**Kick-off: screwdriving robot for shared assembly benches**

Our customers drive M4 screws by hand into long products, beside people who stay at the bench. We need a six-axis collaborative robot arm on a rail carriage, with a blow-fed screwdriver and a camera. We plan 1,500 a year.

**Work**
- The bare flange carries 6 kg; reach is 914 mm.
- Base and shoulder turn at 130°/s or more, the elbow at 160°/s, the wrist joints at 200°/s.
- With a bare flange, the base joint and the three wrist joints turn at least 300° each way. With the screwdriver on, each wrist joint keeps 50° each way from the working pose.
- Repeatability is ±0.05 mm.
- The driver tightens to 1 N m. In the working pose it stands upright, while the flange points 39° below level and 7° out of the arm's plane.

**Safety and surroundings**
- Any pose is held when power fails or stop is pressed.
- Contact forces must satisfy ISO/TS 15066.
- The arm is sealed to IP65, for indoor use.

**Interfaces**
- A separate cabinet supplies 48 V DC and an RS485 line. Typical consumption is 250 W.
- The tool face is ISO 9409-1-50-4-M6. Tools get 24 V and RS485 from an eight-pin M8 socket.
- The foot fits our standard drilling: four M8 on a 132 mm circle and two 8 mm pins on the same circle.
- The rail's slider takes six M6 screws in two rows 184 mm apart, at 70 mm pitch.
- The screw feeder stands beside the rail; its hose is 10 mm outside.

**Limits**
- Carriage, arm and screwdriver together weigh 30 kg at most.
- The carriage stays within 250 × 250 mm, and the arm's mounting face within 80 mm of the slider.

Processes and suppliers are open.

## Design

**What the load asks of the joints**

At full reach the payload alone puts 6 × 9.81 × 0.914 = 54 N m on the shoulder. With the arm's own weight I estimate 130 N m at the shoulder (J2), 61 at the elbow (J3) and 13 at the first wrist joint (J4). These figures size the drives.

**1. A strain wave gear in every joint**

Direct drive would need 130 N m from a motor; one that fits the joint gives 2 N m. A planetary gear with one arcminute of play moves the tool by 0.27 mm at 914 mm, five times the repeatability allowed. I take hat-type strain wave units with a crossed roller bearing, which also carries the next link. The rotor turns 101 times per turn of the joint, and about seven tenths of the motor's torque comes through.

| Joints | Gear size, mean / peak | Motor × 101 × 0.7 | Gravity |
|---|---|---|---|
| J1, J2 | 25, 140 / 204 N m | 2 N m gives 141 | 130 at J2 |
| J3 | 20, 64 / 107 N m | 1.25 N m gives 88 | 61 |
| J4 to J6 | 14, 14 / 36 N m | 0.25 N m gives 18 | 13 at J4 |

One size throughout would save parts. But the bought parts of a large joint weigh 1.4 kg more than those of a small one. Three of them at least 0.82 m out add 34 N m and take J2 past its 140 N m.

**2. Links side by side**

The upper arm runs 135 mm beside J1 and the forearm 15 mm. That leaves 36 mm between the tubes, so the forearm could fold to about 20° from the upper arm, though J3's safety limit is to stop it at 36°; links in one plane would meet sooner.

J5's side port is 36 mm longer than those of J4 and J6. Facing the forearm squarely, the bare flange then clears its tube by 3 mm; with the short port it would strike. Tilted about 19° by J5, its rim still overlaps the tube by 2 mm, so the controller has to bar that pose. Another 5 mm of port would turn the overlap into a 3 mm gap, with fingers in it to join the contact tests. But a driver that J6 turns by 110°, far past the 60° it is allowed, strikes J4's cap already, and with the longer port its plug would reach the tie bar inside. The port's length and the driver's place therefore have to be worked out together.

**3. Tubes with bonded ends**

The upper arm is a 93 mm aluminium tube with a 3.5 mm wall, bored to 3 mm at its seats. There J2's 204 N m peak gives 11 MPa. Turning the arm in one piece would start from stock thicker than its 115 mm flare and cut most of it away. Instead, short turned ends are bonded in on 20 mm plugs. J2's torque bends them: taken as shear along the bond, its peak gives 204,000 / (π × 43.5² × 20) = 1.7 MPa. The bond's life under heat, damp and changing load has to be tested.

**4. Collars that slip over spigots**

Axial screws would need a wider flange outside the gear. Each link has a collar that slips over a spigot and is held by radial screws: fifteen M4 on the larger joints, eight M3 on the wrist. If the screws alone took J2's peak, each would carry 204 / 0.0495 / 15 = 275 N. One dowel in an axial slot sets the angle, and the shoulder alone sets the length.

**5. Brakes that close without current**

Springs clamp a laminate disc on the motor shaft. Closed, each is compressed 1.5 mm at 8.5 N/mm, so it gives 12.7 N. In J2, twelve springs, two faces, friction of 0.3 and a 35 mm mean radius give 3.2 N m, or 320 N m at the joint. J3 holds about 190 N m and J4 44 N m. The gear cover doubles as the magnet body, which keeps the joint short.

**6. Two encoders, one centre line**

The joint's 19-bit ring resolves 0.011 mm at full reach. A 17-bit ring on the motor shaft serves the drive. The gear cover is piloted in the gear with 0.003 mm a side, because the wave generator is bolted rigidly to the shaft.

**7. Wires through the middle**

The travel is limited, so loose torsion wires inside a central tube can take the twist and no slip rings are needed. In the wrist, bundles of 3.7 and 1.8 mm pass a 6 mm opening, with 0.5 mm to spare.

Brakes and gate drivers have their own 48 V rail. A stop cuts it along with the motor rail, so motors that feed back cannot hold the brakes open. Processors stay live to watch the stop.

**8. Keeping water out**

A greased X-ring runs inside each housing's lip, squeezed from 1.78 to 1.58 mm. Foam gaskets under the caps go from 2 to 1.4 mm. O-rings close the foot, the spigots and the socket, and the soft light ring also seals the flange.

**9. An upright driver on a slanted flange**

The tool plate's normal lies 39.5° from the flange's axis. A solid wedge would be 52 mm thick at its deep side and bury the flange screws. A bent 4 mm stainless bracket leaves them open until the tool plate goes on. At the driver's full 80 N push it sees about 47 MPa across its upper bolt holes.

The feed hose is clipped to an ear of the tool shelf, then slides freely through a guide on the elbow. A clip there would force the wrist's twist into the stretch before it, about 1 m; now 1.7 m shares it.

**10. The carriage**

A channel with 14 mm walls takes the slider's screws from below. A 15 mm plate on top gives the foot's M8 bolts 12 mm of thread.

**Making 1,500 a year**

- Joint housings and elbow bend: A356, gravity die cast round sand cores, then machined and painted. At up to 3,000 of a kind the dies save hollowing out solid bar.
- Caps: PC-ABS, injection moulded, 2.5 mm walls with 1.5° draft, parted along the slanted rim.
- Base, tube ends, flange parts: 6061, turned, drilled and anodised.
- Motor shafts and output flanges: 7075, turned and milled.
- Gear covers: free-cutting steel, with pilot and bearing seat ground.
- Bands, seam rings, light ring: compression moulded.
- Carriage: sawn channel, laser-cut cheeks, milled plate.
- Bought: gears, frameless motors, bearings, encoders, seals, screwdriver, feed head, camera and lamp.

**Assembly and service**

1. Build shaft, brake, gear and output flange as units, and fit them into the housing.
2. Fit encoder plate, rings, read head and board from the rear. Thread the wires before the next collar closes.
3. Bond the tube ends in a jig that lines up the dowel holes.
4. Join base, shoulder, upper arm, elbow, forearm and wrist. Fit dowels, screws and cover rings at each seam.
5. Plug in the boards and close the caps.
6. Bolt the arm to its carriage, then fit bracket, tool holder, driver and hose.

For service, a cap comes off with two or four screws and exposes the board, with the encoder under it. Two dowels return the tool plate to its place.

**Check against the brief**

| Target | Verdict |
|---|---|
| 914 mm reach | Met: 427 + 390.5 + 96.5 |
| 6 kg payload | To be tested; estimated margins on the gears' mean torque are only 5 to 8% |
| Speeds | To be tested; drives are set for 150, 180 and 230°/s |
| 300° with bare flange | Missed with the wrist folded back along the forearm, where the flange's rim meets the tube; 360° in open poses; wire life to be tested |
| 50° with screwdriver | Met for each joint turned alone: the cell's program allows J4 65°, J5 and J6 60°, though J4 turned back more than about 55° brings the driver's cable against the elbow, so its 65° has to be cut to less than that on this side; combined turns and hose life to be tested |
| ±0.05 mm | To be tested |
| 1 N m, upright driver | Met: 1.2 N m; the bracket's 39.5° bend, with its upper holes turned 11° to the bend line, sets the spindle vertical |
| Holding without power | To be tested; calculated torque exceeds gravity at J2, J3 and J4 |
| ISO/TS 15066 | Missed at the screw's tip: even spread over an M4's full 12.6 mm², 80 N is about 6 N/mm², over three times the 1.9 that the back of a hand may take. The nose needs a sprung guard sleeve, still to be worked out, that reaches past the screw and stops arm and bit if it meets anything above the work. Other contacts to be tested |
| IP65 | To be tested |
| 48 V, 250 W typical | To be tested; about 5 A expected. The RS485 line comes in by the same socket |
| Tool face, foot, slider, feed hose | Met: four M6 on 50 mm round a 31.5 mm recess; four M8 and two 8 mm pins on 132 mm; six M6 in rows 184 mm apart, at 70 mm pitch; 10 mm hose |
| Tool supply | 24 V and RS485 met at the rated 2.1 A. The most, 2.7 A, suits two 1.5 A contacts only if neither takes over 55% of it: their sharing has to be measured, or the driver's 2.5 A limit lowered |
| 30 kg | Met by estimate: 26.1 kg |
| 250 × 250 mm | Met: 222 × 206 mm over the screw heads |
| 80 mm height | Met: 70 mm |

**Weak spots**

- There are no torque sensors, so contact has to be judged from motor current and position.
- No joint of the arm has a hard stop; the controller alone limits travel.
- The folded elbow would meet the shoulder at an estimated 160° and crush a hand or arm caught there. A safety-rated limit in the controller therefore has to bring J3 to rest by 144° from straight, which costs 16° of fold. The forearm's axis then passes 427 × sin 36° = 251 mm from J2's; less 87 mm for the shoulder's cap and 39 mm for the forearm, 125 mm stay open, and ISO 13854 asks 120 mm for an arm. This stop has to be tested. The wrist can still turn into that gap, J2 can lower the forearm onto the foot or the carriage, and nearer the elbow the forearm still closes past the upper arm like scissors, with only 70 mm open 250 mm from J3, so their squeeze has to be tested too.
- The screwdriver and its holder use 1.9 kg of the payload, and its hose rules out whole turns of the wrist.

The model below has neither the guard sleeve nor a longer port yet, and still lets J3 turn 360° each way. The sleeve holds up its release; the port must be settled before J5's housing die is cut.

design.py (build123d, millimetres) builds the pieces and their assembly, and ends with product, the parts list, where each made piece names the folder of its shop programs. Its other words: bodies: what moves as one, the first standing still; joins: how the copies of a body hold; joints: a tree, each at 0 in the pose drawn; stops: copies that meet at the end of a range; couples: gears, screws, belts and cables; order: each copy with the way it comes from, and how far; show: about six seconds of the product at work; stands: false if it is held, hung or bolted down; mounted: what a wall, door or bench holds; yearly: how many are made in a year; spec: the ratings, loads, sizes and flows of such a product; drives: what moves each axis; tools: tool points with their payload; harnesses: wires and cables with their ends, holds and runs, cut to length. Part 1 of 4:

FILE: design.py
"""Six-axis collaborative arm, 6 kg at 914 mm, on a rail carriage and with a blow-fed screwdriver."""

import math
from collections import defaultdict
from dataclasses import dataclass
from functools import cache

from build123d import *


# ---------------------------------------------------------------- skeleton
DECK = 70  # mounting face above the underside of the carriage
SHOULDER_HEIGHT, UPPER_ARM, FOREARM = 162.5, 427, 390.5
WRIST_OFFSET, WRIST_LENGTH, FLANGE_REACH = 147.5, 96.5, 92
UPPER_ARM_OFFSET, FOREARM_OFFSET = 135, 15  # centre lines beside J1
UPPER_ARM_ANGLE, FOREARM_ANGLE, WRIST_ANGLE = 24.5, 147, 39  # from straight up toward +x
TOOL_ANGLE = 7  # J6's axis out of the arm's plane

# ---------------------------------------------------------------- sizes that all joints share
RATIO = 101  # 202 teeth in the ring, 200 on the fixed flexspline
CENTRE = 0.003  # a side, on the pilots that put the motor shaft on the gear's axis, and on the seats of the encoder rings
PLAY = 0.02  # a side, in bonded seats, and on the output flanges and other pilots, which are finish turned to H7/g6
SLIP = 0.04  # a side, off the tube ends
PRESS, JOURNAL_PRESS, PILOT_PRESS, RING_PRESS = 0.04, 0.005, 0.01, 0.02  # a side: clamping sleeve, inner rings, encoder plate, centring ring
FRONT_PLAY, REAR_PLAY = 0.01, 0.005  # a side, round the outer rings: the front one is bonded and takes the gear's thrust, the rear one slides
RUBBER_PRESS = 0.15  # a side, on shaft seals and grommets
PIN_PRESS, PIN_PLAY = 0.03, 0.05  # on the diameter of a dowel's hole
DOWEL_SUNK, DOWEL_SLOT = 0.3, 0.6  # a collar's dowel lies below its outside, and has this much room along the axis
STRETCH, SEAM_GAP = 0.3, 0.2  # the rubber rings are drawn into their seats; the seam ring runs clear of the housing's lip
X_RING_CORD, X_RING_GLAND, X_RING_IN = 1.78, (2.1, 1.58), 0.8  # a joint's running seal, its room's width and depth, and its way inside the lip
FACE_CORD, FACE_GROOVE = 1, (1.5, 0.75)  # the O-rings on the gear's faces and on an output flange's end, and their room
SPIGOT_CORD, SPIGOT_GROOVE, SPIGOT_LAND = 1.5, (2, 1.15), 1.2  # those on a tube's end and round an output flange
SCARF, SCARF_ANGLE, SCARF_ROOM = 0.4, 45, 0.1  # a slide ring's saw cut, and the room a side that lets the seam ring draw it shut
SLANT = 19  # of a cap's rim
PORT_STEP = 0.5  # a side port is this much slimmer than its barrel
RING_DEPTH, SLIDE_WALL, LIP_WALL = 2.5, 1, 2
SPIGOT_STOP, STOP_WIDTH = 1.5, 2.5  # the shoulder inside a collar
RIB_ANGLES, RIB_WIDTH = (60, 120, 240, 300), 9
LEAD_WINDOW, LEAD_SLOT, LEAD_NOTCH_R = 12, 5, 3  # for the brake's leads
GASKET, GASKET_FREE = 1.4, 2
CAP_WALL, CAP_DRAFT, CAP_EDGE, CAP_RECESS_R, CAP_FLOOR = 2.5, 1.5, 7, 4, 2
CAP_ROOT = 1.5  # where a screw's boss meets the cap's wall inside
CAP_SEAL = (3.6, 7.5, 1)  # bonded seal under a cap's screw
BEAD = ((0, 1.4), (2.2, 1.35), (3.4, 0.6), (5, -1.8))  # height above the rim, stand-out
FLEX_WALL, FLEX_RECESS, PILOT = 0.6, 1.7, 2.5
COVER_PILOT, COVER_FREE, SEAL_WALL, SEAL_SUNK = 1.2, 0.2, 2, 0.3  # the gear centres its cover, whose rim is free in the housing
BEARING_LIP, WAVE_HIGH, WAVE_SHEET = 2, 0.9, 0.3
AIR_GAP, SPACER_ANGLES = 0.2, (45, 165, 285)
SQUARE_PLAY, SQUARE_LEAD_IN = 0.2, 0.5  # of the friction disc
SPRING_D, SPRING_WIRE, SPRING_COILS, SPRING_FITTED, SPRING_FREE = 2.8, 0.5, 6, 6, 7.7
MOTOR_GAP, MAGNET_OVERHANG, SLOTS, POLES = 0.6, 2, 18, 20
SLEEVE_THICK, PLATE_PILOT, STANDOFF, STUD, BOARD_THICK = 2.5, 1.5, 10, 5, 1.6
STANDOFF_ANGLES = (30, 150, 210, 330)  # the first two carry the tie bar
TIE_POST, TIE_BAR_WIDTH, TIE_BAR_THICK, TIE_SLOT, TIE_SLOT_X = 20, 7, 2, (2, 3), 3
BASE_POST, BASE_POST_AT = 50, (7, -29)  # the tie post on J1's output flange
NOTCH_Y, NOTCH_R = 13, 9  # ways past the encoder plate, wide enough for a link's plug
HEAD_SCREW_Y, HEAD_EAR = 5.5, 3
SET_SCREW, SET_PITCH, SET_LENGTH, SET_SCREW_Z, SET_ANGLES, SET_FLAT = 1.6, 0.35, 5, 1.75, (135, 225), 0.3  # in the motor's encoder ring
RING_HUB, RING_TOP, RING_FLAT, RING_NUT = 2.5, 6, 0.5, 3  # the joint's encoder ring sits on a flat of the cable tube, under a nut
TUBE_FOOT, TUBE_FOOT_THICK, TUBE_KEY = 2, 1, 0.5  # how far the cable tube's foot and the flat that keys it stand out
HEAT_BLOCK, HEAT_SCREW_X, GAP_PAD = (30, 8, 7.7), 10, 1.5  # under the transistors of J1 to J3
GROMMET_WALL, GROMMET_LENGTH = 0.5, 3

# thread: pitch, clearance hole, head diameter, key (ISO 4762)
METRIC = {2: (0.4, 2.4, 3.8, 1.5), 2.5: (0.45, 2.9, 4.5, 2), 3: (0.5, 3.4, 5.5, 2.5), 4: (0.7, 4.5, 7, 3),
          5: (0.8, 5.5, 8.5, 4), 6: (1, 6.6, 10, 5), 8: (1.25, 9, 13, 6)}
LOW_HEADS = {3: (2, 2), 4: (2.8, 2.5)}  # height, key (DIN 7984)
FLAT_HEADS = {2: 3.8, 2.5: 4.7}  # diameter (ISO 14581)
BUTTON_HEADS = {3: (5.7, 1.65, 2), 6: (10.5, 3.3, 4)}  # diameter, height, key (ISO 7380)
COUNTERBORES, HEAD_SUNK = {3: 6.4, 4: 8, 8: 14.5}, 0.2  # across, and how far a head lies below the face
COLLAR_COUNTERBORES = {3: 5.8, 4: 7.3}  # narrower, to stay under the slide ring


@dataclass(eq=False)
class Size:
    """One size of joint. Its origin is where the side port's axis (+x) crosses the joint's; the cap lies at +z."""

    name: str
    r: float  # barrel
    lip: float  # z of the barrel's open end
    top: float  # z of the cap's crown
    rim: float  # z of the slanted rim, on the axis
    port: float  # x of the port's shoulder
    blend: float  # between barrel and port
    crown: float  # rise of the cap's dome
    ring: float  # width of the rubber seam ring
    strip: float  # width of the slide ring's shoulder beside it
    band: float  # width of the band at a tube's end
    cap_screw_r: float
    cap_screw_angles: tuple
    pillar: float  # all that follows is inside
    wall: float
    pocket: tuple  # radius of the cored pockets in their corners and at their floor
    collar: float
    spigot_r: float
    join_screw: tuple  # thread, length
    dowel: tuple  # diameter, length, angle
    x_ring: float  # bore (AS568)
    screws: int  # through the gear's outer race
    output_screws: int  # through its circular spline
    gear: int  # frame size
    gear_r: float
    pitch_r: float
    spline_r: float
    gear_widths: tuple  # circular spline, crossed roller bearing, flexspline's flange
    gear_screw: tuple  # thread, length, circle's radius
    output_screw: tuple
    cam_screw: tuple
    seal: tuple  # bore, outside, width
    bearing: tuple  # number, bore, outside, width
    tube_bearing: tuple  # steadies the cable tube in the motor shaft, next to the encoders
    tube_bore_r: float
    ring_pitch: float  # of the nut on the cable tube
    cover: tuple  # flange, whole thickness
    brake_r: float
    coil: tuple  # inner and outer radius, depth
    disc: tuple  # radius, thickness
    brake_screw: tuple
    spring_spread: tuple
    square: tuple  # across flats, across corners
    motor: tuple  # outside, stack, end winding, bare rim, stator's bore, rotor's bore
    motor_torque: float  # without end; seven tenths of it come through the gear
    motor_room: float  # between brake and windings
    lead_angle: float  # where the motor's leads rise
    plate_thick: float
    standoff_r: float
    window: tuple  # half width, top
    torque: tuple  # the gear's limits for mean and for repeated peak torque
    speed: float
    phase: tuple  # amps at the mean torque, AWG
    grams: dict

    def __post_init__(self):
        """Radii and heights that follow from the sizes above, from the output inward."""
        self.seam = self.ring + self.strip
        self.reach = self.seam - self.lip  # to the shoulder of the next link
        self.collar_r = self.r - RING_DEPTH
        self.join_z = self.lip - self.seam / 2
        self.join_sunk = LOW_HEADS[self.join_screw[0]][0] + HEAD_SUNK
        self.join_seat_r = self.collar_r - self.join_sunk
        self.x_ring_r = self.r - LIP_WALL - X_RING_GLAND[1]
        self.dowel_depth = self.spigot_r - self.collar_r + DOWEL_SUNK + self.dowel[1] + 0.5
        self.join_angles = [a for k in range(self.output_screws) if (a := k * 360 / self.output_screws) != self.dowel[2]]
        self.flange_z = -self.reach - SPIGOT_STOP
        self.spline_z = self.join_z + self.join_screw[0] + 0.75
        self.race_z = self.spline_z + self.gear_widths[0]
        self.hat_z = self.race_z + self.gear_widths[1]
        self.cover_z = self.hat_z + self.gear_widths[2]
        self.recess_r = self.spline_r + 2  # in the flexspline's flange
        self.face_seal_r = (self.output_screw[2] - self.output_screw[0], self.recess_r + 1.5)  # on the circular spline, on the flexspline
        self.seat_z = self.cover_z + self.cover[0]
        self.pole_z = self.cover_z + self.cover[1]
        self.steel = self.disc[1] - AIR_GAP  # armature and fixed plate, ground from sheet as thick as the disc
        self.spacer = self.steel + self.disc[1] + AIR_GAP
        self.brake_z = self.pole_z + self.spacer + self.steel
        self.brake_room_z = self.brake_z + self.brake_screw[0] + 0.7
        self.stator_r, self.rotor_r = self.motor[0] / 2, self.motor[5] / 2
        self.stack_z = self.brake_z + self.motor_room + self.motor[2]
        self.stack_end = self.stack_z + self.motor[1]
        self.winding_end = self.stack_end + self.motor[2]
        self.lead_r = self.motor[4] / 2 + 3 if self.gear < 20 else self.stator_r - 6
        self.rotor_end = self.stack_end + MAGNET_OVERHANG
        self.deck_z = self.winding_end + 1 + PLATE_PILOT
        self.plate_z = self.deck_z + self.plate_thick
        self.board_z = self.plate_z + STANDOFF
        self.bar_z = self.board_z + BOARD_THICK + TIE_POST
        self.journal_r, self.bearing_r = self.bearing[1] / 2, self.bearing[2] / 2
        self.abutment_r = self.journal_r + 1.1
        self.bearing_z = (self.cover_z + BEARING_LIP, self.winding_end + 1.2)
        self.tube_r = self.tube_bore_r + 2
        self.shaft_end, self.tube_end = self.plate_z + 3, self.plate_z + RING_TOP + RING_NUT
        self.tube_bearing_z = self.shaft_end - self.tube_bearing[3]
        self.sleeve_r, self.shell_r = self.stator_r + 3.5, self.r - self.wall
        self.plate_r = self.shell_r - 0.5
        self.riser_r = (self.sleeve_r + self.shell_r) / 2
        self.notch_x = math.sqrt((self.plate_r - 1) ** 2 - NOTCH_Y**2)
        self.rib_screw_r = self.riser_r - 1
        self.encoder_r = self.journal_r + 5
        self.head_x = -self.encoder_r - 3.5
        self.half_step = 180 / self.screws
        self.spring_angles = [a + 60 + k for a in SPACER_ANGLES for k in self.spring_spread]


LARGE = Size(
    "Large", r=58, lip=-63.5, top=74, rim=41, port=64, blend=5, crown=6, ring=4.5, strip=3, band=18,
    cap_screw_r=50, cap_screw_angles=(45, 135, 225, 315), pillar=30, wall=4, pocket=(2.5, 2), collar=12, spigot_r=49.5,
    join_screw=(4, 8), dowel=(5, 12, 45), x_ring=107.67, screws=12, output_screws=16, gear=25, gear_r=55, pitch_r=31.8, spline_r=42.5, gear_widths=(10, 22, 3),
    gear_screw=(4, 35, 51), output_screw=(4, 22, 38.5), cam_screw=(3, 35, 13.8), seal=(38, 48, 4),
    bearing=(6707, 35, 44, 5), tube_bearing=(6703, 17, 23, 4), tube_bore_r=7, ring_pitch=1, cover=(4, 12), brake_r=46.5, coil=(32, 39, 8), disc=(40, 2.5),
    brake_screw=(2.5, 12, 43), spring_spread=(-48, -24, 24, 48), square=(52, 58), motor=(85, 18, 5, 2.2, 63, 51),
    motor_torque=2, motor_room=1.5, lead_angle=228, plate_thick=6, standoff_r=31, window=(20, 38), torque=(140, 204), speed=150, phase=(10, 16),
    grams=dict(spline=150, flex=130, cam=190, inner=370, outer=470, stack=292, windings=130, rotor=155, coil=70, bearing=15, tube_bearing=4))
MEDIUM = Size(
    "Elbow", r=48.5, lip=-62.5, top=73, rim=37, port=64, blend=10, crown=5, ring=4.5, strip=3, band=18,
    cap_screw_r=41, cap_screw_angles=(45, 135, 225, 315), pillar=35, wall=3.5, pocket=(3, 1.5), collar=12, spigot_r=40,
    join_screw=(4, 8), dowel=(5, 12, 45), x_ring=88.62, screws=12, output_screws=16, gear=20, gear_r=45, pitch_r=25.4, spline_r=35, gear_widths=(7.5, 18.5, 3),
    gear_screw=(3, 30, 42), output_screw=(3, 20, 31), cam_screw=(3, 30, 11.8), seal=(32, 42, 4),
    bearing=(6706, 30, 37, 4), tube_bearing=(6702, 15, 21, 4), tube_bore_r=6, ring_pitch=1, cover=(3.5, 11), brake_r=37.5, coil=(23, 30, 7), disc=(31, 2.5),
    brake_screw=(2.5, 12, 34), spring_spread=(-30, 0, 30), square=(41, 46), motor=(70, 18, 5, 2, 51, 40),
    motor_torque=1.25, motor_room=3, lead_angle=228, plate_thick=5, standoff_r=31, window=(20, 31), torque=(64, 107), speed=180, phase=(7, 18),
    grams=dict(spline=90, flex=80, cam=120, inner=230, outer=290, stack=205, windings=90, rotor=113, coil=45, bearing=8, tube_bearing=3.5))
SMALL = Size(
    "Wrist", r=39, lip=-41.5, top=66, rim=30, port=48.5, blend=6, crown=5, ring=4, strip=2.5, band=16,
    cap_screw_r=31, cap_screw_angles=(0, 180), pillar=30, wall=3.5, pocket=(3, 1.5), collar=10.5, spigot_r=31.5,
    join_screw=(3, 8), dowel=(4, 8, 22.5), x_ring=69.57, screws=8, output_screws=8, gear=14, gear_r=35, pitch_r=17.8, spline_r=25, gear_widths=(6, 15, 2.5),
    gear_screw=(3, 25, 32), output_screw=(3, 16, 22), cam_screw=(2, 25, 8), seal=(22, 28, 4),
    bearing=(6704, 20, 27, 4), tube_bearing=(6700, 10, 15, 4), tube_bore_r=3.5, ring_pitch=0.75, cover=(3, 9.5), brake_r=27.5, coil=(16, 21, 6), disc=(22, 2),
    brake_screw=(2, 10, 24.5), spring_spread=(0,), square=(27, 31), motor=(50, 8, 4, 1.6, 35, 26),
    motor_torque=0.25, motor_room=1.5, lead_angle=270, plate_thick=5, standoff_r=21, window=(18, 25), torque=(14, 36), speed=230, phase=(2.2, 22),
    grams=dict(spline=40, flex=45, cam=45, inner=110, outer=170, stack=40, windings=43, rotor=33, coil=18, bearing=5, tube_bearing=2))
CAM_SCREWS = 4
LONG_PORT = WRIST_OFFSET - FOREARM_OFFSET - SMALL.reach  # J5's housing

# Drive boards: radius, half width across the flats, centre hole, the middle of the row of transistors and of each plug
DRIVE_BOARDS = {
    "Large": dict(r=37.5, flat=36, hole_r=9, bridge=(2, -27.5),
                  plugs=dict(J1=(27, 2), J2=(5, 28), J3=(2, -18), J4=(23, -24), J5=(-30, 0), J6=(-6.5, 28), J7=(27, -8), J8=(15, 27))),
    "Wrist": dict(r=33, flat=26, hole_r=6, bridge=(0, -18.5),
                  plugs=dict(J1=(14, 0), J2=(0, 20), J3=(0, -11), J4=(22, -2), J5=(-21, 0), J6=(-9, 19.5), J7=(11, -8.5), J8=(9, 21.5)))}
DRIVE_BOARDS["Elbow"] = DRIVE_BOARDS["Large"]
BOARD_HOLE = 2.7
ENCODER_NETS = ("+3V3", "GND", "MOTOR_CLOCK", "MOTOR_DATA", "JOINT_CLOCK", "JOINT_DATA")
LINK_NETS = {"trunk": ("+48V", "+48V", "+48V", "+48V_SAFE", "GND", "GND", "GND", "+48V_LOGIC"),  # from pin 1 on
             "wrist": ("+48V", "+48V", "+48V_SAFE", "GND", "GND", "+48V_LOGIC"), "tool": ("+48V", "+48V_LOGIC", "GND", "+48V_SAFE"), "bus": ("BUS_A", "BUS_B")}

# ---------------------------------------------------------------- base, links and tool flange
FOOT_R, FOOT_HIGH, FOOT_BORE_R, FLARE_TOP = 75, 26, 52.5, 60
FOOT_SEAL_R, FOOT_CORD, FOOT_GROOVE = 58.5, 2, (3, 1.5)  # the O-ring under the foot, and its groove's width and depth
BASE_HIGH = SHOULDER_HEIGHT - LARGE.reach
BOLT_R, BOLT_ANGLES, PIN_D, PIN_DEPTH = 66, (45, 135, 225, 315), 8, 9  # four M8 and two pins on 132
RECESS_AT, RECESS_R, RECESS_SPREAD = 66.5, 8, 30
ARCH_WIDTH, ARCH_Z, ARCH_FLOOR = 14, 10, 68
SOCKET_FLAT_Y, SOCKET_FLAT, SOCKET_FLAT_R = 53, (24, 23), 8  # the seat of the arm's socket inside the foot: its width and height, its corners
BASE_SOCKET_THREAD, BASE_SOCKET_LENGTH, BASE_SOCKET_HEX, BASE_SOCKET_SEAL_R = 12, 23, (17, 5), 7  # the hexagon, across flats and thick
UPPER_TUBE_R, FOREARM_TUBE_R, TUBE_WALL, SPIGOT_WALL = 46.5, 37.5, 3.5, 6
FLARE_LAND, FLARE_LENGTH, FLARE_END = 4, 14, 26  # from the band
PLUG_LENGTH, PLUG_WALL, PLUG_SEAT, BOND_GAP = 20, 2.5, 0.5, 0.08  # a tube's turned ends are bonded with epoxy into seats bored this far into its wall
BEND_R = UPPER_ARM_OFFSET - FOREARM_OFFSET - MEDIUM.reach
BEND_PORT, BEND_WALL = 68, 4.5
NECK_ARC = 40  # inside the bend, the thick wall under the first collar ends this far round
BOSS_R, BOSS_HIGH, BOSS_ANGLE = 7, 6, 212  # for the hose's guide on the back of the elbow
GUIDE_R, GUIDE_LENGTH, GUIDE_BORE, GUIDE_LEAD = 11, 20, 13, 1.5  # the hose slides and turns in this bore
GUIDE_REACH, GUIDE_BACK, GUIDE_SUNK = 13, 20, 17.5  # its screw and its back from the bore, and the depth of the screw's head
CLIP_WIDTH, CLIP_THICK, CLIP_REACH, CLIP_THREAD = 10, 1.2, 8, 6.2
FLANGE_R = SMALL.r - PORT_STEP
LIGHT_Z, LIGHT_WIDTH, LIGHT_WALL = -63, 8, 2.5
LIGHT_SQUEEZE = 0.7  # the soft light ring is the flange's seal too, and is drawn this far into each of its two seats
LAMP_SEAT_R, FLANGE_ROOM_R, FLANGE_PILOT = 34, 24, 2
FLANGE_SCREW_R, FLANGE_SCREWS = 28, 6
TOOL_BOARD_Z, TOOL_BOARD_LIFT, TOOL_BOARD_R, TOOL_BOARD_SCREW_R = -78, 1, 23, 19.5
TOOL_PLUGS = dict(J1=(1.5, -11.5), J2=(-14.5, 1), J3=(10, -1), J4=(2, 11), J5=(1, -18))
TOOL_PAD, TOOL_PAD_R, TOOL_PAD_ANGLE = (4, 14, 1.25), 19.5, 205  # leads the tool supply's heat into the flange
ISO_RIM_R, ISO_RIM_HIGH, ISO_RECESS_R, ISO_RECESS_DEEP, ISO_CIRCLE_R, ISO_PIN, ISO_PIN_DEEP = 31.5, 6.5, 15.75, 6, 25, 6, 7  # ISO 9409-1-50-4-M6
SOCKET_Z, SOCKET_SEAT_R, SOCKET_ANGLE, BUTTON_ANGLE = -72, 37, 0, 90
FLANGE_TURN = 261

# ---------------------------------------------------------------- carriage and screwdriver
# The rail under the carriage and its drag chain belong to the cell and are left out
CARRIAGE_X, CARRIAGE_WIDTH, CARRIAGE_LENGTH = 29, 210, 206
ADAPTER_THICK, ADAPTER_CHAMFER, SADDLE_WALL, CHEEK_THICK = 15, 1.5, 14, 6
ADAPTER_SCREWS = [(CARRIAGE_X + x, y) for x in (-70, 70) for y in (-85, 85)]  # from below
CHEEK_SCREWS, CHEEK_THREAD, CHEEK_WASHER = [(y, z) for y in (-91, 91) for z in (10, 39)], 5, (5.3, 10, 1)
BRACKET_THICK, BRACKET_BEND_R = 4, 4  # the bent bracket behind the tool plate stands the driver upright on the slanted flange
BRACKET_SIDES, BRACKET_TOP, BRACKET_CORNER = (-21.5, ISO_RIM_R), 88, 6  # its edges along the bend, and its top on the tool plate
BRACKET_SLOT, CENTRING_R, CENTRING_BORE_R, CENTRING_DEPTH = 1, 14, 11, 5  # the flange's dowel only clocks it; a ring centres it
PLATE_DOWELS, PLATE_DOWEL = [(0, 56), (0, 80)], (4, 10)  # set the tool plate back in its place after a change of tools
DRIVER_CABLE_D, CABLE_CLIP_AT = 5, (-9, 78)  # the clip sits on the back of the bracket
TOOL_DROP = 19  # heights on the holder and the driver count from this far below the middle of the flange's face
TOOL_PLATE_THICK, TOOL_PLATE_WIDTH, TOOL_PLATE_TOP, SHELF_Z = 10, 80, 114, -25
TOOL_PLATE_HOLES = [(y, z) for y in (-18, 18) for z in (56, 80)]
SHELF_THICK, SHELF_END, SHELF_WING, SHELF_WING_END = 8, 80, 64, 60
EAR_SIDES, EAR_END, EAR_EDGE, EAR_CLIP_RISE = (28, 40), -108, 7, 20  # an ear of the shelf bears a clip that leads the hose out past the wrist
GUSSET_Y, GUSSET_LENGTH, GUSSET_HIGH, GUSSET_SCREW = 36, 30, 42, 20
SPINDLE_X, SPINDLE_D, WORK_LAMP_AT = 57, 22, (38, 48)
CAMERA, CAMERA_AT, CAMERA_THREAD = (32, 22, 50), (-8, 0, 26), 12  # its body, and where this stands from the work lamp's axis
READY_ANGLES, READY_ARC = (230, 287), 50
PLUG_RING, GLAND_NUT, KNURL = (232, 241), (251, 279), (174, 184)  # on the driver's cable plug, from and to
FEED_Z, FEED_Y, FEED_TILT, HOSE_D, HOSE_BORE = -134, 22, 22, 10, 8
FEED_NUT_Z, FEED_THREAD = -113, 20
STROKE, QUILL_Z, QUILL_LENGTH, QUILL_R = 80, -120, 20, 6  # draws the bit back above the feed channel
JAW_Z, NOSE_Z, NOSE_R = -197, -217, 9.5
JAW_PIVOT, JAW_ROOT, JAW_TAB, JAW_SLIT, JAW_SWING = (7, 0, -192), 5, 4, 0.8, 7

UP, DOWN = (Align.CENTER, Align.CENTER, Align.MIN), (Align.CENTER, Align.CENTER, Align.MAX)


# ---------------------------------------------------------------- frames of the joints, as drawn
def way(angle):
    """A direction in the arm's plane."""
    return Vector(math.sin(math.radians(angle)), 0, math.cos(math.radians(angle)))


def polar(r, angle):
    return r * math.cos(math.radians(angle)), r * math.sin(math.radians(angle))


def circle_of(r, count, start=0):
    return [polar(r, start + k * 360 / count) for k in range(count)]


AHEAD, SIDE = Vector(1, 0, 0), Vector(0, 1, 0)
ALONG_UPPER, ALONG_FORE, ALONG_WRIST = way(UPPER_ARM_ANGLE), way(FOREARM_ANGLE), way(WRIST_ANGLE)
ALONG_TOOL = way(WRIST_ANGLE + 90) * math.cos(math.radians(TOOL_ANGLE)) + SIDE * math.sin(math.radians(TOOL_ANGLE))
BASE = Plane.XY.offset(DECK)
J1 = Plane((0, 0, DECK + SHOULDER_HEIGHT), -SIDE, (0, 0, 1))
J2 = Plane(J1.origin - SIDE * UPPER_ARM_OFFSET, ALONG_UPPER, -SIDE)
J3 = Plane(J2.origin + ALONG_UPPER * UPPER_ARM, -ALONG_UPPER, -SIDE)
BEND = Plane(J3.origin + SIDE * (UPPER_ARM_OFFSET - FOREARM_OFFSET), ALONG_FORE, -SIDE)
J4 = Plane(BEND.origin + ALONG_FORE * FOREARM, -ALONG_FORE, SIDE)
J5 = Plane(J4.origin - SIDE * (WRIST_OFFSET - FOREARM_OFFSET), SIDE, -ALONG_WRIST)
J6 = Plane(J5.origin + ALONG_WRIST * WRIST_LENGTH, -ALONG_WRIST, -ALONG_TOOL)
FLANGE = Plane(J6.location * Rot(0, 0, FLANGE_TURN))
TOOL_FACE = Plane(FLANGE.origin + ALONG_TOOL * FLANGE_REACH, FLANGE.x_dir, ALONG_TOOL)
BRACKET = Plane(TOOL_FACE.origin, AHEAD.cross(ALONG_TOOL), ALONG_TOOL)  # its bend runs along x, and begins at the flange's rim
BRACKET_ANGLE = ALONG_TOOL.get_angle(AHEAD)
BRACKET_BEND = Axis((0, ISO_RIM_R, -BRACKET_BEND_R), (-1, 0, 0))
PLATE_BACK = BRACKET.from_local_coords(BRACKET_BEND.position).X + BRACKET_BEND_R + BRACKET_THICK
TOOL = Plane((PLATE_BACK, TOOL_FACE.origin.Y, TOOL_FACE.origin.Z - TOOL_DROP), AHEAD, (0, 0, 1))
TOOL_PLATE = Plane(TOOL.origin, SIDE, AHEAD)
BRACKET_FOOT, BRACKET_FACE = (BRACKET.location.inverse() * frame.location for frame in (TOOL_FACE, TOOL_PLATE))  # in the bracket's own coordinates


# ---------------------------------------------------------------- features that many pieces use
def cham(r, z, size=0.5):
    return r, z, chamfer, size


def blend(r, z, radius):
    return r, z, fillet, radius


def outline(*corners, plane=Plane.XZ):
    """A closed sketch through corners, each plain, chamfered or rounded."""
    with BuildSketch(plane) as sketch:
        Polygon(*[c[:2] for c in corners], align=None)
        for x, y, soften, size in (c for c in corners if len(c) == 4):
            soften(sketch.vertices().sort_by_distance((x, y, 0))[0], size)
    return sketch.sketch


def ring(inner, outer, low, high):
    return outline((inner, low), (outer, low), (outer, high), (inner, high))


ABOUT_X = Plane((0, 0, 0), (0, 0, 1), (0, 1, 0))  # an outline's first size is the radius, its second runs along x


def on(z, spots):
    return [Pos(x, y, z) for x, y in spots]


def under(z, spots):
    return [Pos(x, y, z) * Rot(180, 0, 0) for x, y in spots]


def radial(r, z, angles, frame=Location()):
    """Places on a cylinder that look outward."""
    return [frame * Rot(0, 0, a) * Pos(r, 0, z) * Rot(0, 90, 0) for a in angles]


def join_places(s, r, frame):
    """The radial screws of a collar whose shoulder lies on the frame's XY, and which stands along its +z."""
    return radial(r, s.seam / 2, s.join_angles, frame)


def dowel_places(s, r, frame):
    """The one dowel between those screws. It clocks the link; the screws draw the collar onto the spigot, which carries the torque"""
    return radial(r, s.seam / 2, [s.dowel[2]], frame)


def output_circle(s):
    return circle_of(s.output_screw[2], s.output_screws, 180 / s.output_screws)


def port_frame(x):
    return Pos(x, 0, 0) * Rot(0, 90, 0)


def bore(places, d, depth):
    with Locations(*places):
        Cylinder(d / 2, depth, align=DOWN, mode=Mode.SUBTRACT)


def tap(places, d, depth):
    """Blind threads, with two pitches of tap drill below them."""
    bore(places, d, depth)
    bore(places, d - METRIC[d][0], depth + 2 * METRIC[d][0])


def counterbore(places, d, depth, sunk=None, across=COUNTERBORES):
    bore(places, METRIC[d][1], depth)
    bore(places, across[d], sunk or d + HEAD_SUNK)


def dowel_slot(s, frame):
    with BuildSketch(Plane(dowel_places(s, s.collar_r, frame)[0])) as slot:
        SlotCenterToCenter(DOWEL_SLOT, s.dowel[0] + PIN_PLAY)
    return slot.sketch


def collar_screw_holes(s, frame):
    counterbore(join_places(s, s.collar_r, frame), s.join_screw[0], 8, s.join_sunk, COLLAR_COUNTERBORES)
    extrude(dowel_slot(s, frame), amount=-8, mode=Mode.SUBTRACT)


def x_ring_groove(s, at):
    """In a turning collar whose shoulder lies at that height."""
    low = at + s.seam + X_RING_IN
    return ring(s.x_ring_r, s.collar_r, low, low + X_RING_GLAND[0])


def face_groove(r, low):
    return ring(r - FACE_GROOVE[0] / 2, r + FACE_GROOVE[0] / 2, low, low + FACE_GROOVE[1])


def collar_corners(s, at):
    """A collar from its outer shoulder, over its end, to the stop for the spigot."""
    return [(s.collar_r, at), cham(s.collar_r, at + s.collar), cham(s.spigot_r, at + s.collar),
            (s.spigot_r, at - SPIGOT_STOP), (s.spigot_r - STOP_WIDTH, at - SPIGOT_STOP)]


def rim_plane(s, above=0):
    return Plane((0, 0, s.rim + above), way(90 - SLANT), way(-SLANT))


def rim_oval(s, above, r):
    """Where a cylinder of radius r meets the slanted rim."""
    with BuildSketch(rim_plane(s, above)) as oval:
        Ellipse(r / math.cos(math.radians(SLANT)), r)
    return oval.sketch


def gear_thread(s):
    """Depth of the housing's threads for the gear."""
    return s.race_z + 1 + s.gear_screw[1] - s.seat_z + 1.5


# ---------------------------------------------------------------- housings and caps
@cache
def tee(s, port, past=12):
    """Barrel and side port with their blend, running past their three ends."""
    with BuildPart() as skin:
        with Locations((0, 0, s.lip - past)):
            Cylinder(s.r, s.top - s.lip + 2 * past, align=UP, rotation=(0, 0, 180))
        with Locations(port_frame(0)):
            Cylinder(s.r - PORT_STEP, port + s.collar + past, align=UP)
        fillet([e for e in skin.edges() if e.geom_type not in (GeomType.LINE, GeomType.CIRCLE)], s.blend)
    return skin.part


@cache
def cored_rooms(s, port):
    """What the sand core leaves open: pockets round the stator's sleeve, the port, and the wire windows."""
    throat_r, pocket_z = s.spigot_r - STOP_WIDTH, s.brake_room_z + 3
    with BuildPart() as pockets:
        with BuildSketch(Plane.XY.offset(pocket_z)) as sectors:
            Circle(s.shell_r - 0.4)
            Circle(s.sleeve_r, mode=Mode.SUBTRACT)
            with Locations(*[Rot(0, 0, a) * Pos(s.riser_r, 0) for a in RIB_ANGLES]):
                Rectangle(20, RIB_WIDTH, mode=Mode.SUBTRACT)
            fillet(sectors.vertices(), s.pocket[0])
        extrude(amount=s.deck_z + 4 - pocket_z)
        fillet(pockets.edges().group_by(Axis.Z)[0], s.pocket[1])
    with BuildPart() as throat:
        corners = [(0, 0), (throat_r, 0)]
        if port > s.port:
            wide_r = s.r - PORT_STEP - 4.5
            corners += [(throat_r, s.r + 2), (wide_r, s.r + 8), (wide_r, port - 12), (throat_r, port - 6)]
        revolve(outline(*corners, (throat_r, port + 1), (0, port + 1), plane=ABOUT_X), Axis.X)
        Cylinder(s.r - 1, 4 * s.r, rotation=(0, 0, 180), mode=Mode.SUBTRACT)
    with BuildPart() as window:
        low = s.seat_z + gear_thread(s) + 4
        with BuildSketch(Plane.YZ.offset(s.stator_r / 2)):
            with Locations((0, (low + s.window[1]) / 2)):
                RectangleRounded(2 * s.window[0], s.window[1] - low, 3)
            with Locations((0, low)):
                RectangleRounded(LEAD_WINDOW, 2 * (low - s.seat_z - 2), 3)
        extrude(amount=s.r - s.stator_r / 2)
        with Locations((0, 0, s.brake_room_z)):
            Cylinder(s.sleeve_r + 0.3, s.window[1] - s.brake_room_z, align=UP, rotation=(0, 0, 180), mode=Mode.SUBTRACT)
    return pockets.part, throat.part, window.part


def bore_corners(s):
    """The machined bores of a housing, from its lip to the encoder plate's pilot."""
    collar_end = s.collar - s.reach + 0.7
    return [cham(s.r - LIP_WALL, s.lip), (s.r - LIP_WALL, collar_end), (s.gear_r, collar_end + 2), (s.gear_r, s.seat_z),
            (s.brake_r + 0.5, s.seat_z), (s.brake_r + 0.5, s.brake_room_z), cham(s.stator_r + PLAY, s.brake_room_z),
            (s.stator_r + PLAY, s.stack_end), (s.stator_r - 1, s.stack_end), (s.stator_r - 1, s.deck_z)]


def make_housing(s, port):
    with BuildPart() as housing:
        add(tee(s, port))
        with Locations(rim_plane(s)):
            Box(3 * s.r, 3 * s.r, 2 * s.r, align=UP, mode=Mode.SUBTRACT)
        revolve(outline((0, s.lip - 20), (s.r + 10, s.lip - 20), (s.r + 10, s.lip), *bore_corners(s),
                        (s.shell_r, s.deck_z), (s.shell_r, s.top), (0, s.top)), mode=Mode.SUBTRACT)
        revolve(outline((s.r + 1, port + 40), (s.r + 1, port), *collar_corners(s, port)[:-1], (0, port - SPIGOT_STOP),
                        (0, port + 40), plane=ABOUT_X), Axis.X, mode=Mode.SUBTRACT)
        for room in cored_rooms(s, port):
            add(room, mode=Mode.SUBTRACT)
        if s is not MEDIUM:  # the elbow's port only takes a tube
            revolve(port_frame(0) * x_ring_groove(s, port), Axis.X, mode=Mode.SUBTRACT)
        collar_screw_holes(s, port_frame(port))
        tap(under(s.seat_z, circle_of(s.gear_screw[2], s.screws, s.half_step)), s.gear_screw[0], gear_thread(s))
        tap(on(s.deck_z, [polar(s.rib_screw_r, a) for a in RIB_ANGLES]), 3, 8.5)
    return housing.part


def dome(s, inset):
    """The cap's drafted wall and crown, or a surface that lies inset inside them."""
    r, edge_z, top = s.r - inset, s.top - s.crown - inset, s.top - inset
    lean = math.tan(math.radians(CAP_DRAFT))
    with BuildSketch(Plane.XZ) as half:
        with BuildLine():
            corner = (r - (edge_z - s.rim) * lean, edge_z)
            Polyline((0, top), (0, 0), (r + s.rim * lean, 0), corner)
            TangentArc((0, top), corner, tangent=(1, 0))
        make_face()
        fillet(half.vertices().sort_by_distance((*corner, 0))[0], CAP_EDGE - inset)
    return half.sketch


def cap_screws(s):
    return [polar(s.cap_screw_r, a) for a in s.cap_screw_angles]


def scallops(s, grow):
    """The screw recesses in a cap's edge, or the bosses that stand behind them."""
    floor = s.plate_z + s.pillar + CAP_FLOOR - grow
    with BuildPart() as recesses:
        with BuildSketch(Plane.XY.offset(floor)):
            with Locations(*[Rot(0, 0, a) * Pos(s.cap_screw_r + 6, 0) for a in s.cap_screw_angles]):
                SlotCenterToCenter(12, 2 * (CAP_RECESS_R + grow))
        extrude(amount=s.top - floor, taper=-4)
    return recesses.part


def cap_room(s, inset=CAP_WALL, root=CAP_ROOT):
    with BuildPart() as room:
        revolve(dome(s, inset))
        add(scallops(s, CAP_FLOOR * inset / CAP_WALL), mode=Mode.SUBTRACT)
        if root:
            fillet(room.edges(Select.NEW), root)
    return room.part


def make_cap(s):
    with BuildPart() as cap:
        revolve(dome(s, 0))
        split(bisect_by=rim_plane(s, GASKET), keep=Keep.TOP)
        loft([rim_oval(s, GASKET + high, s.r + out) for high, out in BEAD], ruled=True)
        add(cap_room(s), mode=Mode.SUBTRACT)
        add(scallops(s, 0), mode=Mode.SUBTRACT)
        bore(on(s.plate_z + s.pillar + CAP_FLOOR, cap_screws(s)), METRIC[3][1], CAP_FLOOR)
    return cap.part


def gasket_ovals(s):
    """Half axes of the gasket, outside and inside."""
    return [(r / math.cos(math.radians(SLANT)), r) for r in (s.r, s.r - 3.2)]


def make_gasket(s):
    with BuildPart() as gasket:  # closed-cell EPDM with an adhesive back, drawn at its free thickness; the cap squeezes it by three tenths
        with BuildSketch():
            outer, inner = gasket_ovals(s)
            Ellipse(*outer)
            Ellipse(*inner, mode=Mode.SUBTRACT)
        extrude(amount=GASKET_FREE)
    return gasket.part


def scarf_place(s):
    return Pos(s.collar_r, 0, s.seam / 2) * Rot(SCARF_ANGLE, 0, 0)


def make_slide_ring(s):
    """With the seam ring it covers the collar's screws, and keeps jets and grit off the X-ring."""
    inner, seat = s.collar_r + SCARF_ROOM, s.collar_r + SLIDE_WALL
    with BuildPart() as slide:
        revolve(outline((inner, 0), (s.r - PORT_STEP, 0), (s.r - PORT_STEP, s.strip), (seat, s.strip), (seat, s.seam - 0.3), (inner, s.seam - 0.3)))
        with Locations(scarf_place(s)):
            Box(10, 3 * s.seam, SCARF, align=UP, mode=Mode.SUBTRACT)
    return slide.part


def make_seam_ring(s):
    with BuildPart() as seal:
        revolve(ring(s.collar_r + SLIDE_WALL - STRETCH, s.r, s.strip, s.seam - SEAM_GAP))
    return seal.part


def make_band(s):
    with BuildPart() as band:
        revolve(outline((s.collar_r - STRETCH, 0), blend(s.r, 0, 0.5), blend(s.r, s.band, 0.5), (s.collar_r - STRETCH, s.band)))
    return band.part


# ---------------------------------------------------------------- output side of a joint
def join_thread(s):
    """Depth of the radial threads, from the spigot's face."""
    return s.spigot_r - s.join_seat_r + s.join_screw[1] + 1.2


def output_flange_outline(s):
    back, seal_floor, rebate_r, rebate_z = s.spline_z + PILOT, s.spline_z - s.seal[2] - SEAL_SUNK, s.spigot_r - FACE_GROOVE[0], s.flange_z + FACE_GROOVE[1]
    return outline((s.tube_r, s.flange_z), (rebate_r, s.flange_z), (rebate_r, rebate_z), cham(s.spigot_r - PLAY, rebate_z, 0.3), cham(s.spigot_r - PLAY, back, 0.3),
                   cham(s.spline_r, back), (s.spline_r, s.spline_z), cham(s.seal[1] / 2, s.spline_z, 0.3), (s.seal[1] / 2, seal_floor), (s.tube_r, seal_floor))


def spigot_groove(s):
    high = s.spline_z + PILOT - SPIGOT_LAND
    return ring(s.spigot_r - SPIGOT_GROOVE[1], s.spigot_r, high - SPIGOT_GROOVE[0], high)


def tube_foot_recess(s):
    with BuildSketch(Plane.XY.offset(s.flange_z)) as recess:
        Circle(s.tube_r + TUBE_FOOT + 1.5)
        split(bisect_by=Plane.YZ.offset(s.tube_r + TUBE_KEY + PLAY), keep=Keep.BOTTOM)
        fillet(recess.vertices().group_by(Axis.X)[-1], 2.5)
    return recess.sketch


def make_output_flange(s):
    """An O-ring on each side of the radial screws shuts what gets in by their holes out of the joint and of the link."""
    with BuildPart() as flange:
        revolve(output_flange_outline(s))
        revolve(spigot_groove(s), mode=Mode.SUBTRACT)
        extrude(tube_foot_recess(s), amount=TUBE_FOOT_THICK, mode=Mode.SUBTRACT)
        counterbore(under(s.flange_z, output_circle(s)), s.output_screw[0], 15)
        tap(join_places(s, s.spigot_r, Pos(0, 0, -s.reach)), s.join_screw[0], join_thread(s))
        bore(dowel_places(s, s.spigot_r, Pos(0, 0, -s.reach)), s.dowel[0] - PIN_PRESS, s.dowel_depth)
        if s is LARGE:
            tap(under(s.flange_z, [BASE_POST_AT]), 4, STUD + 1.5)
    return flange.part


def tube_flats(s):
    """For the joint's encoder ring and on the foot: distance from the axis, and both ends."""
    return [(s.tube_bearing[1] / 2 - RING_FLAT - PLAY, s.shaft_end, s.tube_end), (s.tube_r + TUBE_KEY, s.flange_z, s.flange_z + TUBE_FOOT_THICK)]


def make_cable_tube(s):
    """Keyed and bonded into the output flange and not of one piece with it"""
    step, seat_r, foot_r, foot_z = s.tube_bearing_z, s.tube_bearing[1] / 2 - CENTRE, s.tube_r + TUBE_FOOT, s.flange_z + TUBE_FOOT_THICK
    with BuildPart() as tube:
        revolve(outline((s.tube_bore_r, s.flange_z), (foot_r, s.flange_z), (foot_r, foot_z), (s.tube_r - PLAY, foot_z), (s.tube_r - PLAY, step),
                        (seat_r, step), cham(seat_r, s.tube_end), (s.tube_bore_r, s.tube_end)))
        for x, low, high in tube_flats(s):
            with Locations((x, 0, low)):
                Box(TUBE_FOOT, 2 * foot_r, high - low, align=(Align.MIN, Align.CENTER, Align.MIN), mode=Mode.SUBTRACT)
    return tube.part


def make_grommet(r, length):
    inner = r - GROMMET_WALL
    with BuildPart() as grommet:
        revolve(outline((inner, -length), (r + RUBBER_PRESS, -length), (r + RUBBER_PRESS, 0), (r + 0.9, 0), (r + 0.9, 1), blend(inner, 1, 0.8)))
    return grommet.part


def make_shaft_seal(s):
    inner, outer, wide = s.seal[0] / 2, s.seal[1] / 2 + RUBBER_PRESS, s.seal[2]
    with BuildPart() as seal:
        revolve(outline((inner + 0.6, 0), cham(outer, 0, 0.3), (outer, wide), (outer - 1, wide), (outer - 1, 1),
                        (inner + 1.4, 1), (inner + 0.8, wide - 0.5), (inner - STRETCH, wide - 1)))
    return seal.part


# ---------------------------------------------------------------- strain wave gear, hat type
def make_circular_spline(s):
    with BuildPart() as spline:
        revolve(outline((s.pitch_r + 0.05, s.spline_z), cham(s.spline_r - PLAY, s.spline_z), (s.spline_r - PLAY, s.race_z),
                        (s.pitch_r + 0.05, s.race_z)))
        revolve(face_groove(s.face_seal_r[0], s.spline_z), mode=Mode.SUBTRACT)
        bore(on(s.race_z, output_circle(s)), METRIC[s.output_screw[0]][1], 15)
    return spline.part


def raceway(s, play):
    """The track of the crossed rollers, which are drawn as one ring with the inner race"""
    r, z, half = s.spline_r + 1 + play, (s.race_z + s.hat_z) / 2, s.gear_widths[1] / 8
    return [(r, z - half), (r + half, z), (r, z + half)]


def make_bearing_inner_race(s):
    with BuildPart() as race:
        revolve(outline((s.pitch_r + 1, s.race_z), (s.spline_r + 1, s.race_z), *raceway(s, 0),
                        (s.spline_r + 1, s.hat_z - 0.5), (s.pitch_r + 1, s.hat_z - 0.5)))
        bore(under(s.race_z, output_circle(s)), s.output_screw[0], 8)
    return race.part


def make_bearing_outer_race(s):
    inner, outer = s.spline_r + 1.05, s.gear_r - CENTRE
    with BuildPart() as race:
        revolve(outline((inner, s.race_z + 1), *raceway(s, 0.05), (inner, s.hat_z), (outer, s.hat_z), cham(outer, s.race_z + 1, 0.2)))
        bore(on(s.hat_z, circle_of(s.gear_screw[2], s.screws, s.half_step)), METRIC[s.gear_screw[0]][1], 30)
    return race.part


def make_flexspline(s):
    brim, inner, outer = s.cover_z - FLEX_RECESS, s.pitch_r - FLEX_WALL, s.gear_r - CENTRE
    with BuildPart() as hat:
        revolve(outline((inner, s.spline_z + 0.5), (s.pitch_r, s.spline_z + 0.5), (s.pitch_r, brim - FLEX_WALL),
                        (s.recess_r, brim - FLEX_WALL), (s.recess_r, s.hat_z), (outer, s.hat_z), cham(outer, s.cover_z),
                        (s.recess_r, s.cover_z), (s.recess_r, brim), (inner, brim)))
        revolve(face_groove(s.face_seal_r[1], s.cover_z - FACE_GROOVE[1]), mode=Mode.SUBTRACT)
        bore(on(s.cover_z, circle_of(s.gear_screw[2], s.screws, s.half_step)), METRIC[s.gear_screw[0]][1], 5)
    return hat.part


def shaft_nose(s):
    """z of the motor shaft's front end."""
    return s.bearing_z[0] - PILOT


def cam_screw_z(s):
    return shaft_nose(s) + 2 * s.cam_screw[0] - s.cam_screw[1]


def make_wave_generator(s):
    """The cam with its flexible bearing, between the ground tracks of two shaft seals, and the hub for the motor shaft. The oval cam is drawn round"""
    nose_r, nose_z, cam_r, bore_r = s.seal[0] / 2, s.spline_z - s.seal[2] + 0.5, s.pitch_r - FLEX_WALL - 0.05, s.tube_r + 0.5
    socket_r = s.journal_r + JOURNAL_PRESS + CENTRE
    with BuildPart() as cam:
        revolve(outline((nose_r - 0.9, nose_z), cham(nose_r, nose_z, 0.4), (nose_r, s.spline_z + 0.5), (cam_r, s.spline_z + 0.5),
                        (cam_r, s.race_z), (nose_r, s.race_z), (nose_r, s.cover_z), (s.journal_r + 0.6, s.bearing_z[0]), (socket_r, s.bearing_z[0]),
                        (socket_r, shaft_nose(s)), (bore_r, shaft_nose(s)), (bore_r, cam_screw_z(s)), (nose_r - 0.9, cam_screw_z(s))))
        bore(on(shaft_nose(s), circle_of(s.cam_screw[2], CAM_SCREWS, 45)), METRIC[s.cam_screw[0]][1], shaft_nose(s) - cam_screw_z(s))
    return cam.part


# ---------------------------------------------------------------- brake
def spacer_spots(s):
    return [polar(s.brake_screw[2], a) for a in SPACER_ANGLES]


def spring_spots(s):
    return [polar(s.brake_screw[2], a) for a in s.spring_angles]


def lead_slot_depth(s):
    return s.cover[1] - s.cover[0] - 2.5


def gear_cover_outline(s, stock=0):
    """stock: what is left for grinding on the pilot and in the bearing's seat."""
    pilot_r, seat_r, seal_r, rim_r = s.recess_r - CENTRE + stock, s.bearing_r + FRONT_PLAY - stock, s.seal[1] / 2, s.gear_r - COVER_FREE
    boss_z, pilot_z = s.cover_z - s.seal[2] - SEAL_SUNK, s.cover_z - COVER_PILOT
    return outline((s.bearing_r - 1.2, s.cover_z), (seal_r, s.cover_z), cham(seal_r, boss_z), cham(seal_r + SEAL_WALL, boss_z, 0.3), (seal_r + SEAL_WALL, pilot_z),
                   cham(pilot_r, pilot_z, 0.3 + stock), (pilot_r, s.cover_z), cham(rim_r, s.cover_z), cham(rim_r, s.seat_z), (s.brake_r, s.seat_z),
                   cham(s.brake_r, s.pole_z, 0.3), cham(seat_r, s.pole_z, 0.5 + stock), (seat_r, s.bearing_z[0]), (s.bearing_r - 1.2, s.bearing_z[0]))


def make_gear_cover(s):
    """Shuts the gear's grease in with a shaft seal, carries the front bearing behind it, and is the brake's magnet body."""
    with BuildPart() as cover:
        revolve(gear_cover_outline(s))
        revolve(ring(s.coil[0], s.coil[1], s.pole_z - s.coil[2], s.pole_z), mode=Mode.SUBTRACT)
        with Locations((s.coil[1] - 2, 0, s.pole_z)):
            Box(s.brake_r - s.coil[1] + 3, LEAD_SLOT, lead_slot_depth(s), align=(Align.MIN, Align.CENTER, Align.MAX), mode=Mode.SUBTRACT)
        bore(on(s.seat_z, circle_of(s.gear_screw[2], s.screws, s.half_step)), METRIC[s.gear_screw[0]][1], s.cover[0])
        bore(on(s.pole_z, spring_spots(s)), SPRING_D + 0.2, SPRING_FITTED)
        tap(on(s.pole_z, spacer_spots(s)), s.brake_screw[0], 6)
    return cover.part


def make_brake_coil(s):
    with BuildPart() as coil:
        revolve(ring(s.coil[0] + 0.1, s.coil[1] - 0.1, s.pole_z - s.coil[2], s.pole_z - 0.4))
    return coil.part

def make_brake_spring():
    with BuildPart() as spring:
        revolve(ring(SPRING_D / 2 - SPRING_WIRE, SPRING_D / 2, 0, SPRING_FITTED))
    return spring.part


def make_armature(s):
    with BuildPart() as armature:
        with BuildSketch():
            Circle(s.brake_r)
            Circle(s.bearing_r + 0.5, mode=Mode.SUBTRACT)  # it covers both poles of the magnet
            with Locations(*[Rot(0, 0, a) * Pos(s.brake_screw[2] + 3, 0) for a in SPACER_ANGLES]):
                SlotCenterToCenter(6, 2 * s.brake_screw[0] + 0.3, mode=Mode.SUBTRACT)  # slides on the spacers
            with Locations((s.brake_r, 0)):
                Circle(LEAD_NOTCH_R, mode=Mode.SUBTRACT)  # the coil's leads lie here while the brake goes into the housing
        extrude(amount=s.steel)
    return armature.part


def make_friction_disc(s):
    flats, corners = s.square
    with BuildPart() as disc:
        with BuildSketch():
            Circle(s.disc[0])
            RectangleRounded(flats + SQUARE_PLAY, flats + SQUARE_PLAY, math.floor((flats - math.sqrt(corners**2 - flats**2)) / 2), mode=Mode.SUBTRACT)
        extrude(amount=s.disc[1])
        chamfer(disc.faces().sort_by(Axis.Z)[-1].inner_wires()[0].edges(), SQUARE_LEAD_IN)
    return disc.part


def make_fixed_plate(s):
    head_r = FLAT_HEADS[s.brake_screw[0]] / 2
    with BuildPart() as plate:
        revolve(ring(s.square[1] / 2 + 0.6, s.brake_r, 0, s.steel))
        bore(on(s.steel, spacer_spots(s)), METRIC[s.brake_screw[0]][1], s.steel)
        bore(on(s.steel, [(s.brake_r, 0)]), 2 * LEAD_NOTCH_R, s.steel)
        with Locations(*on(s.steel, spacer_spots(s))):  # the heads lie flush, clear of the windings
            Cone(0, head_r, head_r, align=DOWN, mode=Mode.SUBTRACT)
    return plate.part


def make_spacer(d, length):
    with BuildPart() as spacer:
        revolve(ring(d / 2 + 0.1, d, 0, length))
    return spacer.part


# ---------------------------------------------------------------- motor
def make_motor_shaft(s):
    bore_r, journal_r, pocket_r = s.tube_r + 0.5, s.journal_r + JOURNAL_PRESS, s.tube_bearing[2] / 2 - JOURNAL_PRESS
    ring_r, floor = s.journal_r - 1 - CENTRE, s.tube_bearing_z - 0.5  # the cable tube alone places its bearing along the axis
    collar_z, collar_end, seat_end = s.pole_z + s.steel + AIR_GAP + 0.3, s.brake_z + 0.5, s.rotor_end - 0.2
    with BuildPart() as shaft:
        revolve(outline((bore_r, shaft_nose(s)), cham(journal_r, shaft_nose(s), 0.3), (journal_r, s.bearing_z[0] + s.bearing[3]),
                        (s.abutment_r, s.bearing_z[0] + s.bearing[3]), (s.abutment_r, collar_z), cham(s.square[1] / 2, collar_z),
                        (s.square[1] / 2, collar_end), (s.rotor_r - PLAY, collar_end), cham(s.rotor_r - PLAY, seat_end),
                        (s.abutment_r + PRESS, seat_end), cham(s.abutment_r + PRESS, s.bearing_z[1], 0.3), (journal_r, s.bearing_z[1]),
                        cham(journal_r, s.plate_z + 0.5, 0.3), (ring_r, s.plate_z + 0.5), cham(ring_r, s.shaft_end, 0.3), cham(pocket_r, s.shaft_end, 0.3),
                        (pocket_r, floor), (bore_r, floor)))
        with Locations(*set_screw_places(s, s.plate_z)):
            Box(s.shaft_end - s.plate_z - 0.5, s.journal_r, 1, align=UP, mode=Mode.SUBTRACT)
        with Locations((0, 0, s.pole_z)), PolarLocations(s.square[0] / 2 + 5, 4):  # drives the friction disc
            Box(10, s.square[1], collar_end - s.pole_z, align=UP, mode=Mode.SUBTRACT)
        tap(under(shaft_nose(s), circle_of(s.cam_screw[2], CAM_SCREWS, 45)), s.cam_screw[0], 2 * s.cam_screw[0] + 1)
    return shaft.part


def make_labyrinth_bush(s):
    low, brim_r, high = s.brake_z + 0.5, s.motor[4] / 2 + 0.3, s.stack_z - MAGNET_OVERHANG
    with BuildPart() as bush:
        revolve(outline(cham(s.rotor_r, low), (brim_r, low), (brim_r, low + 1.2), (s.rotor_r + 2, low + 1.2),
                        (s.rotor_r + 2, high), (s.rotor_r, high)))
    return bush.part


def make_clamping_sleeve(s):
    with BuildPart() as sleeve:
        revolve(outline(cham(s.abutment_r, s.rotor_end, 0.3), (s.rotor_r + 2, s.rotor_end),
                        (s.rotor_r + 2, s.rotor_end + SLEEVE_THICK), (s.abutment_r, s.rotor_end + SLEEVE_THICK)))
    return sleeve.part


def make_stator(s):
    with BuildPart() as stack:
        revolve(ring(s.motor[4] / 2, s.stator_r, s.stack_z, s.stack_end))
        with Locations((0, 0, s.stack_z)), PolarLocations(s.motor[4] / 2, SLOTS):
            Box(2.4, 1.2, s.motor[1], align=UP, mode=Mode.SUBTRACT)  # slot mouths
    return stack.part


def make_windings(s):
    """The coil ends; the copper in the slots counts with the stack"""
    inner, outer, tall = s.motor[4] / 2 + 1.3, s.stator_r - s.motor[3], s.motor[2]
    with BuildPart() as windings:
        for root, end in ((s.stack_z, s.stack_z - tall), (s.stack_end, s.winding_end)):
            revolve(outline((inner, root), (outer, root), cham(outer, end, 1), cham(inner, end, 1)))
            with Locations((0, 0, end)), PolarLocations((inner + outer) / 2, SLOTS):
                Box(outer - inner + 2, 0.8, 1.5 * tall, mode=Mode.SUBTRACT)  # between the coils
    return windings.part


def make_rotor(s):
    outer, low = s.motor[4] / 2 - MOTOR_GAP, s.stack_z - MAGNET_OVERHANG
    with BuildPart() as rotor:
        revolve(ring(s.rotor_r, outer, low, s.rotor_end))
        with Locations((0, 0, low)), PolarLocations(outer, POLES):
            Box(3.5, 0.5, s.rotor_end - low, align=UP, mode=Mode.SUBTRACT)  # between the magnets
    return rotor.part


def ball_track(inside, outside, width, play):
    """Where the rings of a ball bearing part; the balls are drawn as one ring with the inner one"""
    r, z, ball = inside / 2 + 1.2 + play, width / 2, (outside - inside) / 8
    return [(r, 0), (r, z - ball), (r + ball, z), (r, z + ball), (r, width)]


def make_inner_ring(inside, outside, width):
    with BuildPart() as inner:
        revolve(outline(cham(inside / 2, 0, 0.2), *ball_track(inside, outside, width, 0), cham(inside / 2, width, 0.2)))
    return inner.part


def make_outer_ring(inside, outside, width):
    with BuildPart() as outer:
        revolve(outline(cham(outside / 2, 0, 0.2), *ball_track(inside, outside, width, 0.05), cham(outside / 2, width, 0.2)))
    return outer.part


def make_wave_washer(s):
    """Drawn as a flat ring of its working height"""
    with BuildPart() as washer:
        revolve(ring(s.bearing_r - 1.9, s.bearing_r - 0.4, 0, WAVE_HIGH))
    return washer.part


# ---------------------------------------------------------------- encoders and boards
def standoff_spots(s):
    return [polar(s.standoff_r, a) for a in STANDOFF_ANGLES]


def head_spots(s):
    return [(s.head_x, y) for y in (-HEAD_SCREW_Y, HEAD_SCREW_Y)]


def pillar_spots(s):
    """One under each of the cap's screws, and first the one by the port, to which the link is tied."""
    return [polar(s.cap_screw_r, a) for a in sorted({0, *s.cap_screw_angles})]


def heat_screw_spots(s):
    x, y = DRIVE_BOARDS[s.name]["bridge"]
    return [(x + k * HEAT_SCREW_X, y) for k in (-1, 1)]


def lead_spot(s):
    return polar(s.lead_r, s.lead_angle)


def lead_hole(s):
    return 6 if s is SMALL else 9


def make_encoder_plate(s):
    """The motor's rear shield: its four screws draw the pilot into the housing, without play."""
    low, floor, seat_r = s.deck_z - PLATE_PILOT, s.bearing_z[1] + s.bearing[3] + WAVE_HIGH, s.bearing_r + REAR_PLAY
    pilot_r = s.stator_r - 1 + PILOT_PRESS
    with BuildPart() as plate:
        revolve(outline(cham(seat_r, low, 0.3), cham(pilot_r, low, 0.3), (pilot_r, s.deck_z),
                        (s.plate_r, s.deck_z), cham(s.plate_r, s.plate_z, 0.3), (s.bearing_r - 2, s.plate_z),
                        (s.bearing_r - 2, floor), (seat_r, floor)))
        bore(on(s.plate_z, [(s.notch_x, y) for y in (-NOTCH_Y, NOTCH_Y)]), 2 * NOTCH_R, 10)
        bore(on(s.plate_z, [lead_spot(s)]), lead_hole(s), 10)
        bore(on(s.plate_z, [polar(s.rib_screw_r, a) for a in RIB_ANGLES]), METRIC[3][1], 10)
        for spots, thread in ((pillar_spots(s), 3), (standoff_spots(s), 2.5), (head_spots(s), 2)):
            bore(on(s.plate_z, spots), thread, 10)
        if s is not SMALL:
            counterbore(under(low, heat_screw_spots(s)), 3, 10)
    return plate.part


def set_screw_places(s, plate_z=0):
    """The tips of the set screws on the motor shaft's two flats; a key reaches them over the rim's low side."""
    return radial(s.journal_r - 1 - SET_FLAT, plate_z + SET_SCREW_Z, SET_ANGLES)


def make_motor_ring(s):
    with BuildPart() as disc:
        revolve(outline(cham(s.journal_r - 1, 0.5, 0.3), (s.encoder_r, 0.5), (s.encoder_r, RING_TOP), (s.encoder_r - 3, RING_TOP),
                        (s.encoder_r - 3, 3), (s.journal_r - 1, 3)))
        bore([tip * Pos(0, 0, 7) for tip in set_screw_places(s)], SET_SCREW, 8)
    return disc.part
